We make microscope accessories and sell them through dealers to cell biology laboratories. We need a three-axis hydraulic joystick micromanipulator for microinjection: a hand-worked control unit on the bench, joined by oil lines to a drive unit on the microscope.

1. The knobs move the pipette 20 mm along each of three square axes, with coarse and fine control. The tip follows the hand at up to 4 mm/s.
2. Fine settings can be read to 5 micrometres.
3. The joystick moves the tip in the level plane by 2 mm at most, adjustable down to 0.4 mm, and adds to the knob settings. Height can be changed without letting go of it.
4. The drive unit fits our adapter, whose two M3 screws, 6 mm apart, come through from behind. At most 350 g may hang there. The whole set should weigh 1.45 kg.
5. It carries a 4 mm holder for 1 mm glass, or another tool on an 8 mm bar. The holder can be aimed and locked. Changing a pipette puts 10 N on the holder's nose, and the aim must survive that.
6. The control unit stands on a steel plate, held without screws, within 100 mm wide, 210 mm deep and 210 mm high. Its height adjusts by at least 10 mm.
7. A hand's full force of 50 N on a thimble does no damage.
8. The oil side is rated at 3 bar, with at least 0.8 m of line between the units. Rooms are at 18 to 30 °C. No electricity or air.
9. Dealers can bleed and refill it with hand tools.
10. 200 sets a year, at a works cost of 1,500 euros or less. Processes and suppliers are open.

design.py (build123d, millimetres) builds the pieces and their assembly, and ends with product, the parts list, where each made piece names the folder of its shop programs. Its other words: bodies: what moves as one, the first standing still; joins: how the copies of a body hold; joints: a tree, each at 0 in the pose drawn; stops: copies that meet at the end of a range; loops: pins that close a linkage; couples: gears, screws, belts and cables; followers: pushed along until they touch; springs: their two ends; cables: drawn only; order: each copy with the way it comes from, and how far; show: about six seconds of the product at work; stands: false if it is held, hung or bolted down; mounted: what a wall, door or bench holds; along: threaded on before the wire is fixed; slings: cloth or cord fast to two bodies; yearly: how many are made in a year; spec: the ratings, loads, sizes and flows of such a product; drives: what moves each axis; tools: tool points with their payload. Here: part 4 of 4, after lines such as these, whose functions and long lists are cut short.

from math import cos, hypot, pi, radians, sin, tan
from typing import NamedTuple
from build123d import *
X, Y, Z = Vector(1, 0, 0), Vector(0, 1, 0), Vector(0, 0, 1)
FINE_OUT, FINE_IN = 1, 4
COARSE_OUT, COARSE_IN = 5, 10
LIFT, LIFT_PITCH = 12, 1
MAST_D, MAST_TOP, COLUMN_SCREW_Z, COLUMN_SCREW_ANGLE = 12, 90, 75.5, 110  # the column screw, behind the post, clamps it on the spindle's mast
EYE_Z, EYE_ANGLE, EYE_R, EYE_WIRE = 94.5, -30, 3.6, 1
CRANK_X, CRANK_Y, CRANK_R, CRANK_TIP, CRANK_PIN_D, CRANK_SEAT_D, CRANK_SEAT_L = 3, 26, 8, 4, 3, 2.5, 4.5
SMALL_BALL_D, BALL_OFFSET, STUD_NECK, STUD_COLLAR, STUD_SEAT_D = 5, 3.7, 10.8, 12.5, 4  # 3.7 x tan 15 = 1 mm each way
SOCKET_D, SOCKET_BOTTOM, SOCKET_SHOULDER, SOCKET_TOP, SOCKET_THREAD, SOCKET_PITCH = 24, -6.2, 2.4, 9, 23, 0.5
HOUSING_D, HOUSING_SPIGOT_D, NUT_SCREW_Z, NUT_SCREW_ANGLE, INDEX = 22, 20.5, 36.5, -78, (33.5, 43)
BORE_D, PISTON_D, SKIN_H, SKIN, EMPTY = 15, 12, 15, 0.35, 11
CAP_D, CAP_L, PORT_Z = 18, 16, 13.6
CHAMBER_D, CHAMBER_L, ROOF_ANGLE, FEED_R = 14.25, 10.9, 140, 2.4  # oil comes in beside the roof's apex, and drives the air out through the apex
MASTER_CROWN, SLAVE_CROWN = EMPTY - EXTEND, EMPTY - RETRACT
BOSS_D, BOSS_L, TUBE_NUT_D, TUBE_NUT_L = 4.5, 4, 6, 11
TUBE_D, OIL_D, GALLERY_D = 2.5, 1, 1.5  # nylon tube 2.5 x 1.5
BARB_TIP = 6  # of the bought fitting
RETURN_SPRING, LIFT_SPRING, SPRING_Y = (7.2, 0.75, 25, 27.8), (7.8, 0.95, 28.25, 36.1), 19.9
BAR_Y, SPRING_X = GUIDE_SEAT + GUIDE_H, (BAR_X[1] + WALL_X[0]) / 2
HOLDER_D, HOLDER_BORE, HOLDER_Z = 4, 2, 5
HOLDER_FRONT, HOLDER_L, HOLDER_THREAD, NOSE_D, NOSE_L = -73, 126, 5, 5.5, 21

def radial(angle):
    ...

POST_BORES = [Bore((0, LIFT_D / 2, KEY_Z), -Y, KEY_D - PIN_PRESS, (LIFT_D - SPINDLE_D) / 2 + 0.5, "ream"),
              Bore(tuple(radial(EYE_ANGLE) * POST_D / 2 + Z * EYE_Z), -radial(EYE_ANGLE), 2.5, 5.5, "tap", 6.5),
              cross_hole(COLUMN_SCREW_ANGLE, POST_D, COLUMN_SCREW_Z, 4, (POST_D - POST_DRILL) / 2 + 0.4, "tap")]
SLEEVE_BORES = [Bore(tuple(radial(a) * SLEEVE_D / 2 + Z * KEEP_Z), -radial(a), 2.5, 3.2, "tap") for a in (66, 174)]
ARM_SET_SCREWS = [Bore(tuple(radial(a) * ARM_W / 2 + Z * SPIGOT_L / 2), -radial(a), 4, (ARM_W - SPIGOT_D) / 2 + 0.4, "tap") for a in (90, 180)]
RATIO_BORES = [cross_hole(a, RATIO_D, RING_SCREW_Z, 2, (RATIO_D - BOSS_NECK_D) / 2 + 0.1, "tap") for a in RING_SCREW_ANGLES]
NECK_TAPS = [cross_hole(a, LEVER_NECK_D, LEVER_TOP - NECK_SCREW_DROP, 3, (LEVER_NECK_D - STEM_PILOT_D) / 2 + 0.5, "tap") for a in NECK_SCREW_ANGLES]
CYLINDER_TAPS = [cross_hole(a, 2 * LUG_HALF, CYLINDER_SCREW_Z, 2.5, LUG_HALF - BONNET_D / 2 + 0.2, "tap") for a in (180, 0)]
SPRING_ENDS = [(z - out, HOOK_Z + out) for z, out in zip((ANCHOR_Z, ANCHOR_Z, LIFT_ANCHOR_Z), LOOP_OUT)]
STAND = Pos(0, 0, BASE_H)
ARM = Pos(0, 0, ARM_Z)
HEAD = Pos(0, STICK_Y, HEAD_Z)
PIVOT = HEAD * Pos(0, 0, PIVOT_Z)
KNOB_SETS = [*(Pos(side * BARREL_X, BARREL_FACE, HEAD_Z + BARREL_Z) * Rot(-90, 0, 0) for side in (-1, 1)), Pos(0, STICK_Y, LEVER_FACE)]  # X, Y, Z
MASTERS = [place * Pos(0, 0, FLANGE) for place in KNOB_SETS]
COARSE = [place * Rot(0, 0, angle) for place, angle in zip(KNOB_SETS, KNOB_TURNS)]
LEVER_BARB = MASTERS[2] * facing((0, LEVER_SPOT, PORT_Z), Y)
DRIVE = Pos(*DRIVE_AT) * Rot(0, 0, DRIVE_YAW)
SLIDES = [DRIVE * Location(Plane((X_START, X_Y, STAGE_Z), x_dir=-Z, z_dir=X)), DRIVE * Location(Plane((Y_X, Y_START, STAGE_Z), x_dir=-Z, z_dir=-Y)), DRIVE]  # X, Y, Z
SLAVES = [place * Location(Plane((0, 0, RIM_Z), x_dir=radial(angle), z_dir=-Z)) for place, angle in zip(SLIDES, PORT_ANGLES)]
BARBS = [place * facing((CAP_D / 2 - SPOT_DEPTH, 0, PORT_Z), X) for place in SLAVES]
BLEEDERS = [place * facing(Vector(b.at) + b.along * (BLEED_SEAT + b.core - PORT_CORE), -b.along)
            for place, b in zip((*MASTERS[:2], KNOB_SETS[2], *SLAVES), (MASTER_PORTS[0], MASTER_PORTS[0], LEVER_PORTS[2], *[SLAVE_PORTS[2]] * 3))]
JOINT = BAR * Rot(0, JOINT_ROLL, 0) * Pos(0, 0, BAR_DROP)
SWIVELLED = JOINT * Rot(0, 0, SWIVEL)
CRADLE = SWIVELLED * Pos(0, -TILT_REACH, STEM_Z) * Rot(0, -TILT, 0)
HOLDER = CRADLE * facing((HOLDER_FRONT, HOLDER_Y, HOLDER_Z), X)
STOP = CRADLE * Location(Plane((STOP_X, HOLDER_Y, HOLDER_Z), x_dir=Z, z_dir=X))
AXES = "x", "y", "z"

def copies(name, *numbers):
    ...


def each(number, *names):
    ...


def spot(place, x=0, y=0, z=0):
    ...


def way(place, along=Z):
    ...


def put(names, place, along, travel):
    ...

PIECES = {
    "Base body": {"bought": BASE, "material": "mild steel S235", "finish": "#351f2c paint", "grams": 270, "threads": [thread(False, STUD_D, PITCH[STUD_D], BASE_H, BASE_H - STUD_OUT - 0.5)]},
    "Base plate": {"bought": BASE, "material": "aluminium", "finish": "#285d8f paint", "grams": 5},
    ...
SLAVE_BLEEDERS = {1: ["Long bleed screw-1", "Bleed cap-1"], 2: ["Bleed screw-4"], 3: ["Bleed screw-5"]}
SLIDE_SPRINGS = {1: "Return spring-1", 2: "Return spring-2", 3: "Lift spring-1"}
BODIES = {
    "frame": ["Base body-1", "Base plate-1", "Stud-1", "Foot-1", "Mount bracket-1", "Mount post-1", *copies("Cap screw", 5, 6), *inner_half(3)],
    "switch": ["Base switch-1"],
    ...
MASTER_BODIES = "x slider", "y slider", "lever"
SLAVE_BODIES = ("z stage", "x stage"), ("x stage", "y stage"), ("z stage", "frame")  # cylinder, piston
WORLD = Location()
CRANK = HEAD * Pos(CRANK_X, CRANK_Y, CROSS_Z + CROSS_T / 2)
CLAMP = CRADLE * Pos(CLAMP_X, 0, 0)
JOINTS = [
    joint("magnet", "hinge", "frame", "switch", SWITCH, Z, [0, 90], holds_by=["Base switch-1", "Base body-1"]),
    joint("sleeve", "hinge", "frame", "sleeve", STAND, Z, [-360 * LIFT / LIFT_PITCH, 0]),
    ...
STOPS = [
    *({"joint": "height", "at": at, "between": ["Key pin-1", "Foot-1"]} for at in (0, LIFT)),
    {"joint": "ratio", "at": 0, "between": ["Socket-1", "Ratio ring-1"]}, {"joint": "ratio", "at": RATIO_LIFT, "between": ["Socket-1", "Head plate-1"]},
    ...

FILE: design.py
def knob_set_steps(n, housing):
    """Fine screw into its nut, coarse screw and piston into that, then the housing, built aside by these steps, and both knobs."""
    place = KNOB_SETS[n - 1]
    return [{"put": [f"Fine nut-{n}"]}, put(f"Drag ring-{n}", place, -Z, 5), put(f"Fine screw-{n}", place, Z, 40),
            {"group": f"coarse screw {n}", "steps": [{"put": [f"Coarse screw-{n}"]}, put(f"Coarse ring-{n}", place, Z, 5), put(f"Thrust ball-{n}", place, Z, 5)]}, put(f"@coarse screw {n}", place, Z, 55),
            put(f"Master piston-{n}", place, Z, 25), {"group": f"housing {n}", "steps": housing}, put(f"@housing {n}", place, Z, 25), put(f"Nut screw-{n}", place, radial(NUT_SCREW_ANGLE), 5), put(f"Thimble-{n}", place, -Z, 52),
            put(f"Knob screw-{n}", place, Y, 10), put(f"Stop washer-{n}", place, -Z, 18), put(f"Coarse knob-{n}", place, -Z, 25), put(f"Knob screw-{n + 3}", COARSE[n - 1], Y, 10)]


def bleeder_steps(n, *screws):
    return [put(name, BLEEDERS[n - 1], Z, 8) for name in screws]


def master_steps(n, side):
    """The cylinder is shut on the bench, then slipped into its slider and over its piston from the rear."""
    place = MASTERS[n - 1]
    cylinder = [{"put": [f"Bonnet-{n}"]}, put(f"Master ring-{n}", place, -Z, 25), put(f"Master diaphragm-{n}", place, Z, 20), put(f"Master cap-{n}", place, Z, 10),
                *bleeder_steps(n, f"Bleed screw-{n}"), put(f"Tube nut-{n}", place, Z, 10)]
    return [{"group": f"master {n}", "steps": cylinder}, put(f"@master {n}", place, Z, 45), put(f"Carrier screw-{n}", HEAD, side * X, 5)]


def lever_steps():
    """The Z cylinder goes into the lever from below."""
    place = MASTERS[2]
    return [{"put": ["Lever body-1"]}, put("Barb fitting-4", LEVER_BARB, Z, 6), *bleeder_steps(3, "Bleed screw-3"),
            {"group": "master 3", "steps": [{"put": ["Bonnet-3"]}, put("Master diaphragm-3", place, Z, 20)]}, put("@master 3", place, -Z, 30),
            put("Band screw-1", place, X, 5), put("Retaining ring-1", place, -Z, 35)]


def guide_steps(n):
    """With the next stage screwed to the inner slider: guide, outer slider and spring. The Z spring's lower post comes with the link plate."""
    place = SLIDES[n - 1]
    return [put(copies("Stage screw", 2 * n - 1, 2 * n), place, -Z, 10), put(f"Spring post-{n + 3}", place, X, 8), put(each(n, "Slide rail", "Slide block"), place, -Y, 30),
            put([f"Rail screw-{n + 5}", *copies("Rib screw", 2 * n - 1, 2 * n)], place, Y, 12), put(f"Outer slider-{n}", place, -Y, 35), put(copies("Slider screw", 2 * n + 7, 2 * n + 8), place, -Y, 25),
            *[put(f"Spring post-{n}", place, X, 11)] * (n < 3), put(SLIDE_SPRINGS[n], place, Y, 10)]


def slave_steps(n):
    place, cap = SLIDES[n - 1], SLAVES[n - 1]
    cylinder = [{"put": [f"Slave bonnet-{n}"]}, put(f"Slave ring-{n}", cap, -Z, 22), put(f"Slave diaphragm-{n}", cap, Z, 20), put(f"Slave cap-{n}", cap, Z, 10), put(f"Barb fitting-{n}", cap, X, 6),
                *bleeder_steps(n + 3, *SLAVE_BLEEDERS[n])]
    return [put(f"Slave piston-{n}", place, -Z, 55), {"group": f"slave {n}", "steps": cylinder}, put(f"@slave {n}", place, -Z, 35),
            *(put(f"Cylinder screw-{2 * n + k}", place, -b.along, 4) for k, b in enumerate(CYLINDER_TAPS, -1))]


ORDER = [
    {"put": ["Base body-1", "Base plate-1", "Base switch-1"]},
    put("Stud-1", STAND, Z, 10),
    put("Foot-1", STAND, Z, 15),
    put("Post-1", STAND, Z, 80),
    put("Key pin-1", STAND, Y, 10),
    put("Sleeve-1", STAND, Z, 105),
    *(put(f"Sleeve screw-{n}", STAND, -b.along, 8) for n, b in enumerate(SLEEVE_BORES, 1)),
    put("Tube eye-1", STAND, radial(EYE_ANGLE), 6),
    put("Column screw-1", STAND, radial(COLUMN_SCREW_ANGLE), 8),
    put("Arm-1", ARM, Z, 12),
    *(put(f"Arm set screw-{n}", ARM, -b.along, 8) for n, b in enumerate(ARM_SET_SCREWS, 1)),
    {"group": "head", "steps": [
        {"put": ["Head plate-1"]},
        put(copies("Bracket dowel", 1, 2, 3, 4), HEAD, Z, 8),
        put(each(1, "Head rail", "Head block"), HEAD, Z, 10),
        put(["Twin rail-1", *copies("Twin block", 1, 2)], HEAD, Z, 10),
        put(copies("Rail screw", 1, 2, 3, 4, 5), HEAD, -Z, 10),
        put("X slider-1", HEAD, Z, 15),
        put(copies("Slider screw", 1, 2), HEAD, Z, 25),
        put("Bell crank-1", HEAD, Z, 12),
        put("Crank pin-1", HEAD, Z, 12),
        {"group": "y slider", "steps": [
            {"put": ["Cross slider-1"]}, put("Ball stud-1", HEAD, -Z, 6), put(each(2, "Head rail", "Head block"), HEAD, Z, 10), put(copies("Cross screw", 1, 2), HEAD, -Z, 8),
            put("Y slider-1", HEAD, Z, 15), put(copies("Slider screw", 7, 8), HEAD, Z, 8)]},
        put("@y slider", HEAD, Z, 30),
        put(copies("Slider screw", 3, 4, 5, 6), HEAD, Z, 25),
        *(step for n, side, bracket in ((1, -1, "Left bracket-1"), (2, 1, "Right bracket-1")) for step in (
            {"group": f"barrel {n}", "steps": knob_set_steps(n, [{"put": [bracket]}, put(f"Barrel housing-{n}", HEAD, -Y, 15)])},
            put(f"@barrel {n}", HEAD, Z, 35), put(f"Bracket screw-{n}", HEAD, Z, 35), put(f"Cap screw-{n}", HEAD, -Z, 10), *master_steps(n, side))),
        put("Head cover-1", HEAD, Z, 35),
        put(copies("Cover screw", 1, 2), HEAD, Z, 20),
        {"group": "pivot", "steps": [
            {"put": ["Socket-1"]}, put("Liner-1", PIVOT, -Z, 15), put("Pivot ball-1", PIVOT, -Z, 15), put("Dowel-1", PIVOT, Y, 10), put("Liner-2", PIVOT, -Z, 18), put("Friction ring-1", PIVOT, -Z, 18),
            put("Ratio ring-1", PIVOT, -Z, 28), put("Tension ring-1", PIVOT, -Z, 18)]},
        put("@pivot", PIVOT, -Z, 12),
        put("Clamp screw-2", PIVOT, -Y, 6),
        *(put(f"Ring screw-{n}", PIVOT, -b.along, 4) for n, b in enumerate(RATIO_BORES, 1)),
        {"group": "lever", "steps": knob_set_steps(3, lever_steps())},
        put("@lever", PIVOT, -Z, 10),
        *(put(f"Lever screw-{n}", PIVOT, -b.along, 6) for n, b in enumerate(NECK_TAPS, 1))]},
    put("@head", HEAD, Z, 5),
    put(copies("Washer", 1, 2, 3, 4), ARM, -Z, 3),
    put(copies("Arm screw", 1, 2, 3, 4), ARM, -Z, 18),
    {"group": "drive unit", "steps": [
        {"put": ["Mount post-1"]}, put("Inner slider-3", DRIVE, -Z, 5), *guide_steps(3), put("Slide cover-1", DRIVE, -Y, 5), put(copies("Slide cover screw", 1, 2, 3, 4), DRIVE, -Y, 8),
        put(copies("Link dowel", 1, 2), DRIVE, Y, 5), {"group": "link", "steps": [{"put": ["Link plate-1"]}, put("Spring post-3", DRIVE, -Y, 6)]},
        put("@link", DRIVE, Y, 10), put(copies("Cap screw", 3, 4), DRIVE, Y, 10),
        {"group": "x and y slides", "steps": [{"put": ["Tool seat-1"]}, put("Inner slider-2", SLIDES[1], -Z, 5), *guide_steps(2), put("Inner slider-1", SLIDES[0], -Z, 5), *guide_steps(1)]},
        put("@x and y slides", DRIVE, Y, 20), put(copies("Link screw", 1, 2), DRIVE, -Y, 7),
        *slave_steps(3), *slave_steps(1), *slave_steps(2),
        put("Mount bracket-1", DRIVE, -Y, 5), put(copies("Cap screw", 5, 6), DRIVE, -Y, 10),
        put("Joint bar-1", DRIVE, -Y, 12), put("Seat screw-1", DRIVE, Z, 6),
        {"group": "universal joint", "steps": [
            {"put": ["Joint column-1"]}, put("Joint cap-1", JOINT, Z, 5), put(copies("Joint screw", 1, 2), JOINT, Z, 8),
            {"group": "spindle", "steps": [{"put": ["Swivel spindle-1"]}, put("Tilt stem-1", SWIVELLED, -Y, 10)]}, put("@spindle", JOINT, -Z, 52),
            put("Keyed washer-1", JOINT, Z, 12), put("Spring washer-2", JOINT, Z, 10), put("Lock knob-1", JOINT, Z, 10),
            put("Cradle-1", CRADLE, -Y, 16), put("Tilt washer-1", CRADLE, -Y, 10), put("Spring washer-1", CRADLE, -Y, 8), put("Tilt nut-1", CRADLE, -Y, 8),
            {"group": "holder", "steps": [{"put": ["Pipette holder-1"]}, put("Pipette seal-1", HOLDER, -Z, 5), put("Nose cap-1", HOLDER, -Z, 10), put("Stop collar-1", HOLDER, Z, 55), put("Clamp screw-1", STOP, X, 6)]},
            put("@holder", CRADLE, -Y, 8), put("Clamp spring-1", CRADLE, -Y, 8),
            {"group": "clamp", "steps": [{"put": ["Clamp plate-1"]}, put("Clamp pin-1", CRADLE, -Y, 12)]}, put("@clamp", CRADLE, -Y, 12), put("Long clamp screw-1", CRADLE, -Y, 12), put("Side screw-1", CRADLE, -Z, 8),
            put("Disc screw-1", JOINT, -X, 14)]},
        put("@universal joint", DRIVE, -Y, 12)]},
    put("@drive unit", WORLD, -X, 50),
]

LINE_BAR, HAND, TOUCH = 3, 50, 10  # the lines' rating (the fabric-backed diaphragms bear 10 bar); in N, a hand's full force, and the fingers' at a change of pipette
OIL_FORCE = round(LINE_BAR / 10 * pi * ((BORE_D + PISTON_D) / 4) ** 2, 1)

# The tubes run from each master to the eye, together round the post and over the bench, then to each slave
# Each is 0.9 m long; its spare loops on the bench are left out
EYE = Location(Plane(STAND.position + Vector(POST_BORES[1].at) + radial(EYE_ANGLE) * (EYE_R + 1), x_dir=radial(EYE_ANGLE), z_dir=radial(EYE_ANGLE + 90)))
LEADS = ([(-29, -54, 157), (-23, -47, 144), (-15, -43, 131), (0, -31, 128.5)], [(29.5, -54, 158), (25, -44, 147), (18, -30, 136)], [(0.5, -74, 101.5), (2, -55, 105), (4, -37, 117.5), (7, -21, 127)])
TRUNK = {"head": [(15, 4, 130), (6, 14.5, 128), (-7, 14, 123), (-17, 6, 108), (-22, 1, 86)], "frame": [(-34, -8, 70), (-49, -18, 55), (-70, -32, 38), (-104, -48, 21), (-166, -70, 11), (-233, -95, 27)]}
TAILS = ([(-51, 23, -28)], [(-45, 20, -28), (-39, 17, 2), (-30, 19, 22), (-17, 32, 36), (-2, 50, 39)], [(-48, 22, -28), (-41, 21, -8), (-27, 21, 0)])
BUNDLE = [radial(a) * 1.5 for a in (210, 330, 90)]
OUTLETS = [*(place * Pos(0, 0, CAP_L + TUBE_NUT_L) for place in MASTERS[:2]), LEVER_BARB * Pos(0, 0, BARB_TIP)]


def smooth(stations):
    """Gives each (body, point) its direction: its own, or that from the point before to the one after."""
    points = [Vector(s[1]) for s in stations]
    ways = [s[2] if len(s) > 2 else ((points[k + 1] - points[k]).normalized() + (points[k] - points[k - 1]).normalized()).normalized() for k, s in enumerate(stations)]
    return [[s[0], [round(v, 2) for v in p], [round(v, 3) for v in w]] for s, p, w in zip(stations, points, ways)]


def tube(n):
    outlet, barb, cylinder = OUTLETS[n], BARBS[n], SLAVE_BODIES[n][0]
    trunk = smooth([("head", EYE.position, way(EYE)), *((body, p) for body, points in TRUNK.items() for p in points), ("frame", spot(DRIVE, *TAILS[n][0]), Z)])[:-1]
    bundled = [(body, spot(Location(Plane(p, x_dir=Vector(along).cross(Z), z_dir=along)), *BUNDLE[n]), along) for body, p, along in trunk]
    return smooth([(MASTER_BODIES[n], spot(outlet), way(outlet)), *(("head", p) for p in LEADS[n]), *bundled, *(("frame", spot(DRIVE, *p)) for p in TAILS[n]), (cylinder, spot(barb, z=BARB_TIP), way(barb, -Z))])


def oil(n):
    """The column of oil in a tube, from piston to piston."""
    master = MASTERS[n]
    gallery = [["lever", spot(master, z=PORT_Z - 1.5), way(master)], ["lever", spot(master, 0, 1.5, PORT_Z), way(master, Y)]] * (n == 2)
    return [[f"{AXES[n]} piston", spot(master, z=MASTER_CROWN), way(master)], *gallery, *tube(n), [SLAVE_BODIES[n][0], spot(SLAVES[n], FEED_R + 1.5, 0, PORT_Z), way(SLAVES[n], -X)],
            [SLAVE_BODIES[n][0], spot(SLAVES[n], FEED_R, 0, PORT_Z - 1.5), way(SLAVES[n], -Z)], [SLAVE_BODIES[n][1], spot(SLAVES[n], FEED_R, 0, SLAVE_CROWN), way(SLAVES[n], -Z)]]


product = {
    "name": "Hydraulic joystick micromanipulator",
    "yearly": 200,
    "pieces": PIECES,
    "bodies": BODIES,
    "joins": [["Barrel housing-1", "Left bracket-1", "press"], ["Barrel housing-2", "Right bracket-1", "press"], ["Crank pin-1", "Head plate-1", "press"], ["Key pin-1", "Post-1", "press"],
              ["Dowel-1", "Socket-1", "press"], ["Ball stud-1", "Cross slider-1", "press"], ["Tilt stem-1", "Swivel spindle-1", "press"], ["Clamp pin-1", "Clamp plate-1", "press"],
              *([pin, "Head plate-1", "press"] for pin in copies("Bracket dowel", 1, 2, 3, 4)), *([pin, "Outer slider-3", "press"] for pin in copies("Link dowel", 1, 2)),
              *([f"Spring post-{n}", f"Outer slider-{n}", "press"] for n in (1, 2)), ["Spring post-3", "Link plate-1", "press"],
              *([f"Spring post-{n + 3}", f"Inner slider-{n}", "press"] for n in (1, 2, 3)),
              *([*each(n, "Thrust ball", "Coarse screw"), "glue"] for n in (1, 2, 3)),
              ["Stud-1", "Foot-1", "glue"], ["Band screw-1", "Lever body-1", "glue"], ["Retaining ring-1", "Lever body-1", "glue"], ["Nut screw-3", "Lever body-1", "glue"],
              *(join for n, slider in ((1, "X slider-1"), (2, "Y slider-1")) for join in (
                  [f"Sleeve screw-{n}", "Sleeve-1", "glue"], [f"Ring screw-{n}", "Ratio ring-1", "glue"], [f"Lever screw-{n}", "Lever body-1", "glue"],
                  [*each(n, "Nut screw", "Barrel housing"), "glue"], [f"Carrier screw-{n}", slider, "glue"])),
              *([f"Cylinder screw-{2 * n - k}", f"Outer slider-{n}", "glue"] for n in (1, 2, 3) for k in (0, 1)), *([*each(n, "Slave piston", "Inner slider"), "glue"] for n in (1, 2, 3))],
    "joints": JOINTS,
    "stops": STOPS,
    "loops": [{"between": ["lever", "cross slider"], "type": "slot", "at": spot(PIVOT, z=BALL_OFFSET), "axis": [1, 0, 0], "along": [0, 0, 1]},
              {"between": ["cross slider", "crank"], "type": "slot", "at": spot(CRANK, y=-CRANK_R), "axis": [0, 0, 1], "along": [0, 1, 0]},
              {"between": ["x slider", "crank"], "type": "slot", "at": spot(CRANK, x=-CRANK_R), "axis": [0, 0, 1], "along": [1, 0, 0]}],
    "couples": [{"follows": "height", "drive": "sleeve", "ratio": -LIFT_PITCH / 360, "between": ["Post-1", "Sleeve-1"]},
                {"follows": "ratio", "drive": "ratio ring", "ratio": -SOCKET_PITCH / 360, "between": ["Socket-1", "Ratio ring-1"]},
                *({"follows": a, "drive": f"{a} piston", "ratio": 1, "cable": True} for a in AXES)],
    # What holds each piston on its ball is the oil, which the slide's return spring keeps under pressure
    "followers": [*({"joint": f"{a} piston", "between": each(n, "Master piston", "Thrust ball"), "toward": -1} for n, a in enumerate(AXES, 1)),
                  {"joint": "clamp", "between": ["Clamp plate-1", "Long clamp screw-1"], "toward": 1}],
    # Rolling diaphragms of rubber on fabric, clamped at the rim and held on the piston by the oil; they are never taut
    "slings": [*([f"Master diaphragm-{n}", MASTER_BODIES[n - 1], f"{a} piston"] for n, a in enumerate(AXES, 1)), *([f"Slave diaphragm-{n}", *pair] for n, pair in enumerate(SLAVE_BODIES, 1))],
    "springs": [*({"copy": name, "from": [outer, spot(place, SPRING_X, SPRING_Y, foot)], "to": [inner, spot(place, SPRING_X, SPRING_Y, top)]}
                  for name, place, (foot, top), (outer, inner) in zip(SLIDE_SPRINGS.values(), SLIDES, SPRING_ENDS, SLAVE_BODIES)),
                {"copy": "Clamp spring-1", "from": ["holder", spot(CLAMP)], "to": ["clamp plate", spot(CLAMP, y=-HOLDER_D)]}],

    # No electrics: the hand is the only supply. Three lines of light mineral oil (ISO VG 3), X and Y at 0.4 to 1.2 bar and Z at 0.76 to 2.1, join master and slave cylinders, one to one.
    "cables": [*({"d": TUBE_D, "finish": "#a8b693 plastic", "through": tube(n)} for n in range(3)), *({"d": 0.5, "finish": "#c8b060 plastic", "through": oil(n)} for n in range(3))],
    # The ratings are the oil's push; each slide comes back by its spring, with 5.7 N at the least
    "drives": [{"joint": a, "by": each(n, "Slave cap", "Slave diaphragm"), "rated": OIL_FORCE, "peak": OIL_FORCE, "speed": 4} for n, a in enumerate(AXES, 1)],
    # Each line is filled last, with both its caps turned up: a syringe drives oil in by the master's bleed screw until no air leaves the slave's.
    "order": ORDER,  # each tube goes on its barbs, X and Y with their nuts
    "tools": [{"on": "Nose cap-1", "at": spot(HOLDER, z=HOLDER_THREAD - NOSE_L), "payload_kg": 0.002}],
    "show": [{"move": {"x coarse": 1440, "y coarse": 1260}, "seconds": 1.5}, {"move": {"z coarse": 1440, "z fine": 1440}, "seconds": 1.2},
             {"move": {"stick.tilt": 14, "x fine": 720, "y fine": 720}, "seconds": 0.8}, {"move": {"stick.tilt": 0, "stick.lean": 14}, "seconds": 0.7},
             {"move": {"stick.lean": -14}, "seconds": 0.7}, {"move": {"stick.lean": 0, "z coarse": 0, "z fine": 0, "x coarse": 0, "y coarse": 0}, "seconds": 1.4}],
    "stands": False,  # the head overhangs the base, which must cling to a steel plate; the bracket hangs on the microscope
    "mounted": ["Base body-1", "Mount bracket-1"],
    "spec": {"grams": 1450,
             "loads": [{"on": "Thimble-3", "newtons": HAND, "way": [0, 1, 0]}, {"on": "Thimble-2", "newtons": HAND, "way": [0, 0, -1]}, {"on": "Nose cap-1", "newtons": TOUCH, "way": [0, 0, -1]}],
             "work": [{"drive": f"{a} {knob}", "by": "finger", "out": a, "travel": travel, "newtons": 0.5} for a in AXES for knob, travel in (("coarse", COARSE_OUT + COARSE_IN), ("fine", FINE_OUT + FINE_IN))],
             "flows": [{"of": "oil", "bar": LINE_BAR, "in": spot(barb, z=5), "out": spot(cap, z=SLAVE_CROWN + 3), "bore": OIL_D} for barb, cap in zip(BARBS, SLAVES)]},
}
